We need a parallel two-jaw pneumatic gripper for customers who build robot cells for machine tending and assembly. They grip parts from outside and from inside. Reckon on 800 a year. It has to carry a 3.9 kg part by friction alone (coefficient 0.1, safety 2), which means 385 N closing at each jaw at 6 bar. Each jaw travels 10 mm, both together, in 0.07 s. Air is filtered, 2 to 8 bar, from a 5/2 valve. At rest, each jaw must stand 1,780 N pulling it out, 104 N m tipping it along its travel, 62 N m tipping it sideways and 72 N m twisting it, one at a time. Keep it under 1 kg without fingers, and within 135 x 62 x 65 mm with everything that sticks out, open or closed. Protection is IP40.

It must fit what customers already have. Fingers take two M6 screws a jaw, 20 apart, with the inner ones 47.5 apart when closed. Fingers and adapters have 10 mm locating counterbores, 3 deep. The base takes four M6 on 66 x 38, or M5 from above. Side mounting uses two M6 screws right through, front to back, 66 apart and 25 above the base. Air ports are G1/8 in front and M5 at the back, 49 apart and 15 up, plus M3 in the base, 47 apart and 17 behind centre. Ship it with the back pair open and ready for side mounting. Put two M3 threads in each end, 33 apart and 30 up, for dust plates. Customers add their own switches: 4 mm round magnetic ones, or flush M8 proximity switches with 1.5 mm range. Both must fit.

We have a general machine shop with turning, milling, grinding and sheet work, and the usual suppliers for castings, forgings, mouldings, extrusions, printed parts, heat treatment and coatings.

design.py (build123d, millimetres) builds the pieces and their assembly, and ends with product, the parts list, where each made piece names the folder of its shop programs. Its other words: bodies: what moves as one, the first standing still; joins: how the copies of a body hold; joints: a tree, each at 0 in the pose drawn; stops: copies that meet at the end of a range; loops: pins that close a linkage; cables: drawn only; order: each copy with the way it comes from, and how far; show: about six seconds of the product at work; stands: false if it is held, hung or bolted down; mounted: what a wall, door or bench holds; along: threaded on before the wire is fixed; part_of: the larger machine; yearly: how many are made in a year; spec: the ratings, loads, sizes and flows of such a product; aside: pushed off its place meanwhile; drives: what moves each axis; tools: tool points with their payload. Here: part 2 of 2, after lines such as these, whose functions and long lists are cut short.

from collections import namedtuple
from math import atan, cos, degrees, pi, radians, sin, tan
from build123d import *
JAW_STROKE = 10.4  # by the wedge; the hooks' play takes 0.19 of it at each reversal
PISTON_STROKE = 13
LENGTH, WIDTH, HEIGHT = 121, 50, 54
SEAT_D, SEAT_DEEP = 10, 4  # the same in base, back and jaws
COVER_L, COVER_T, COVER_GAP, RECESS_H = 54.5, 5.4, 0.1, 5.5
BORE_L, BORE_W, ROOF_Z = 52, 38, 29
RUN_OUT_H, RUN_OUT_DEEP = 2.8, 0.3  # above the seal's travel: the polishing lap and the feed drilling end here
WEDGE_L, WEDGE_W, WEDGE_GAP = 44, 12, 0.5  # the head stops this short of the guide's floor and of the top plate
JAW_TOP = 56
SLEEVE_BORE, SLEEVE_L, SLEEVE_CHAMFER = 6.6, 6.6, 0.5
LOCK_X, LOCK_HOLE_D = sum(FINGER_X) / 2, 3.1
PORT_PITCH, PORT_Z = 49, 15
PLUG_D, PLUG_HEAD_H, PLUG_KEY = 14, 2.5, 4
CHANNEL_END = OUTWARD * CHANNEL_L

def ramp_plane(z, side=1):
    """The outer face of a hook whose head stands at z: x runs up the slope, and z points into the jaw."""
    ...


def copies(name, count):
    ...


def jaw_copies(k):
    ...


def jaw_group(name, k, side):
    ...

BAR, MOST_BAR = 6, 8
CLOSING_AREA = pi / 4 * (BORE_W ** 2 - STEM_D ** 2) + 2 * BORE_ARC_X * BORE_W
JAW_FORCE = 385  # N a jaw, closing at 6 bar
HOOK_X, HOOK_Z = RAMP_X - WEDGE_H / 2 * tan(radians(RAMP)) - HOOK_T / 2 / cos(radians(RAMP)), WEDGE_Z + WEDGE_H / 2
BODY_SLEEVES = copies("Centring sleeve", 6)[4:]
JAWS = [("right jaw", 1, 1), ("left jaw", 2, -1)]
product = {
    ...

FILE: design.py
    "loops": [{"type": "slot", "between": [name, "piston"], "at": [side * HOOK_X, 0, HOOK_Z], "axis": [0, 1, 0], "along": list(ramp_plane(0, side).x_dir)} for name, k, side in JAWS],
    "drives": [{"joint": "piston", "by": ["Body-1", "Piston-1"], "rated": round(CLOSING_AREA * BAR / 10), "peak": round(CLOSING_AREA * MOST_BAR / 10), "speed": 186}],
    # The work is held between the user's fingers on both jaws, not on one jaw
    "tools": [{"on": "Jaw-1", "at": [LOCK_X, 0, JAW_TOP], "payload_kg": 3.9}],
    # Supply: filtered air at 2 to 8 bar from the robot's 5/2 valve, through the check valve in the box and the two M5 ports at the back: left closes, right opens.
    # There is no electric rail; magnetic and proximity switches are accessories that bring their own leads.
    "cables": [],
    # Piston screw, cover and plate screws go in with medium threadlocker, target and bush screws and target plugs with a weak one.
    # The piston screw takes 7 N m, the target screws 0.3 N m. All seals go in greased.
    # The stem seal is folded into its groove, and piston and cover seals are stretched over their lands, not pushed straight
    "order": [
        {"put": ["Body-1"]},
        {"put": ["Riser plug-1", "Cover pin-1"], "from": [0, 0, -1], "travel": 12},
        {"put": ["Drilling plug-1", "Purge plug-1"], "from": [0, -1, 0], "travel": 8},
        {"put": ["Purge plug-2"], "from": [0, 1, 0], "travel": 8},
        {"group": "stem bush", "steps": [{"put": ["Stem bush-1"]}, {"put": ["Stem seal-1"], "from": [0, 0, -1], "travel": 10}]},
        {"put": ["@stem bush"], "from": [0, 0, -1], "travel": 35},
        {"put": copies("Switch bush", 2), "from": [0, 0, -1], "travel": 35},
        {"put": copies("Switch plug", 2), "from": [0, 0, -1], "travel": 35},
        {"put": copies("Bush screw", 2), "from": [0, -1, 0], "travel": 24},
        *[step for name, k, side in JAWS for step in (jaw_group(name, k, side), {"put": [f"@{name}"], "from": [side, 0, 0], "travel": 65})],
        # One arm holds the wedge in its bush, its underside 1 mm below the rails. The other pushes each jaw in until the step in its nose
        # meets the hook's tip, 16 mm short of closed. Pressed home, the wedge then draws both jaws in; here they stand aside for it
        {"put": ["Wedge-1"], "from": [0, 0, 1], "travel": 50, "aside": {copy: [side * WEDGE_L / 2, 0, 0] for name, k, side in JAWS for copy in jaw_copies(k)}},
        {"put": ["Joint seal-1"], "from": [0, 0, -1], "travel": 10},
        {"group": "piston", "steps": [
            {"put": ["Piston-1"]},
            {"put": copies("Magnet", 4), "from": [0, 0, 1], "travel": 8},
            {"put": ["Piston seal-1"], "from": [0, 0, 1], "travel": 8}]},
        {"put": ["@piston"], "from": [0, 0, -1], "travel": 20},
        {"put": ["Piston screw-1"], "from": [0, 0, -1], "travel": 25},
        {"put": copies("Port seal", 3), "from": [0, 0, -1], "travel": 10},
        {"group": "cover", "steps": [{"put": ["Bottom cover-1"]}, {"put": ["Cover seal-1"], "from": [0, 0, 1], "travel": 5}]},
        {"put": ["@cover"], "from": [0, 0, -1], "travel": 12},
        {"put": copies("Cover screw", 4) + copies("Base port plug", 2), "from": [0, 0, -1], "travel": 16},
        {"put": ["Top plate-1"], "from": [0, 0, 1], "travel": 10},
        {"put": copies("Plate screw", 4), "from": [0, 0, 1], "travel": 12},
        *[step for k in (1, 2) for step in (
            {"group": f"plug {k}", "steps": [{"put": [f"Port plug-{k}"]}, {"put": [f"Plug seal-{k}"], "from": [0, 1, 0], "travel": 8}]},
            {"put": [f"@plug {k}"], "from": [0, -1, 0], "travel": 10})],
        {"put": BODY_SLEEVES, "from": [0, 1, 0], "travel": 8},
        {"put": ["Label-1"], "from": [0, -1, 0], "travel": 5},
    ],
    "show": [{"move": {"piston": to}, "seconds": seconds} for to, seconds in ((PISTON_STROKE, 1.5), (0, 1.5), (PISTON_STROKE, 1), (PISTON_STROKE / 2, 1), (0, 1))],
    "stands": False,
    "mounted": ["Body-1"],
    "part_of": "industrial robot",
    "spec": {
        "size": [LENGTH, WIDTH + PLUG_HEAD_H + SLEEVE_L - SEAT_DEEP, JAW_TOP - SEAT_DEEP + SLEEVE_L],
        "grams": 860,
        "mates": [["Body-1", "G1/8"], ["Body-1", "M5"], ["Body-1", "M6"], ["Jaw-1", "M6"], ["Jaw-2", "M6"]],
        # Each jaw takes half of the piston's force; friction in hook and guide costs a third of the work.
        "work": [{"drive": "piston", "by": "fluid", "out": name, "travel": JAW_STROKE, "newtons": JAW_FORCE, "rated": round(CLOSING_AREA * BAR / 10 / 2)} for name, k, side in JAWS],
        "loads": [{"in": "Body-1", "bar": MOST_BAR}, *[{"on": "Jaw-1", "newtons": newtons, "way": way, "at": [LOCK_X, y, JAW_TOP + z]} for newtons, way, y, z in (
            (1780, [0, 0, 1], 0, 0), (1040, [1, 0, 0], 0, 100), (620, [0, 1, 0], 0, 100), (720, [1, 0, 0], 100, 0))]],
        "flows": [
            {"of": "air", "bar": MOST_BAR, "in": [-PORT_PITCH / 2, WIDTH / 2 - 1, PORT_Z], "out": [-BORE_W / 2, 0, ROOF_Z - RUN_OUT_H], "bore": 2},
            {"of": "air", "bar": MOST_BAR, "in": [PORT_PITCH / 2, WIDTH / 2 - 1, PORT_Z], "out": [CHANNEL_END.X, CHANNEL_END.Y, RECESS_H], "bore": 2},
        ],
    },
}
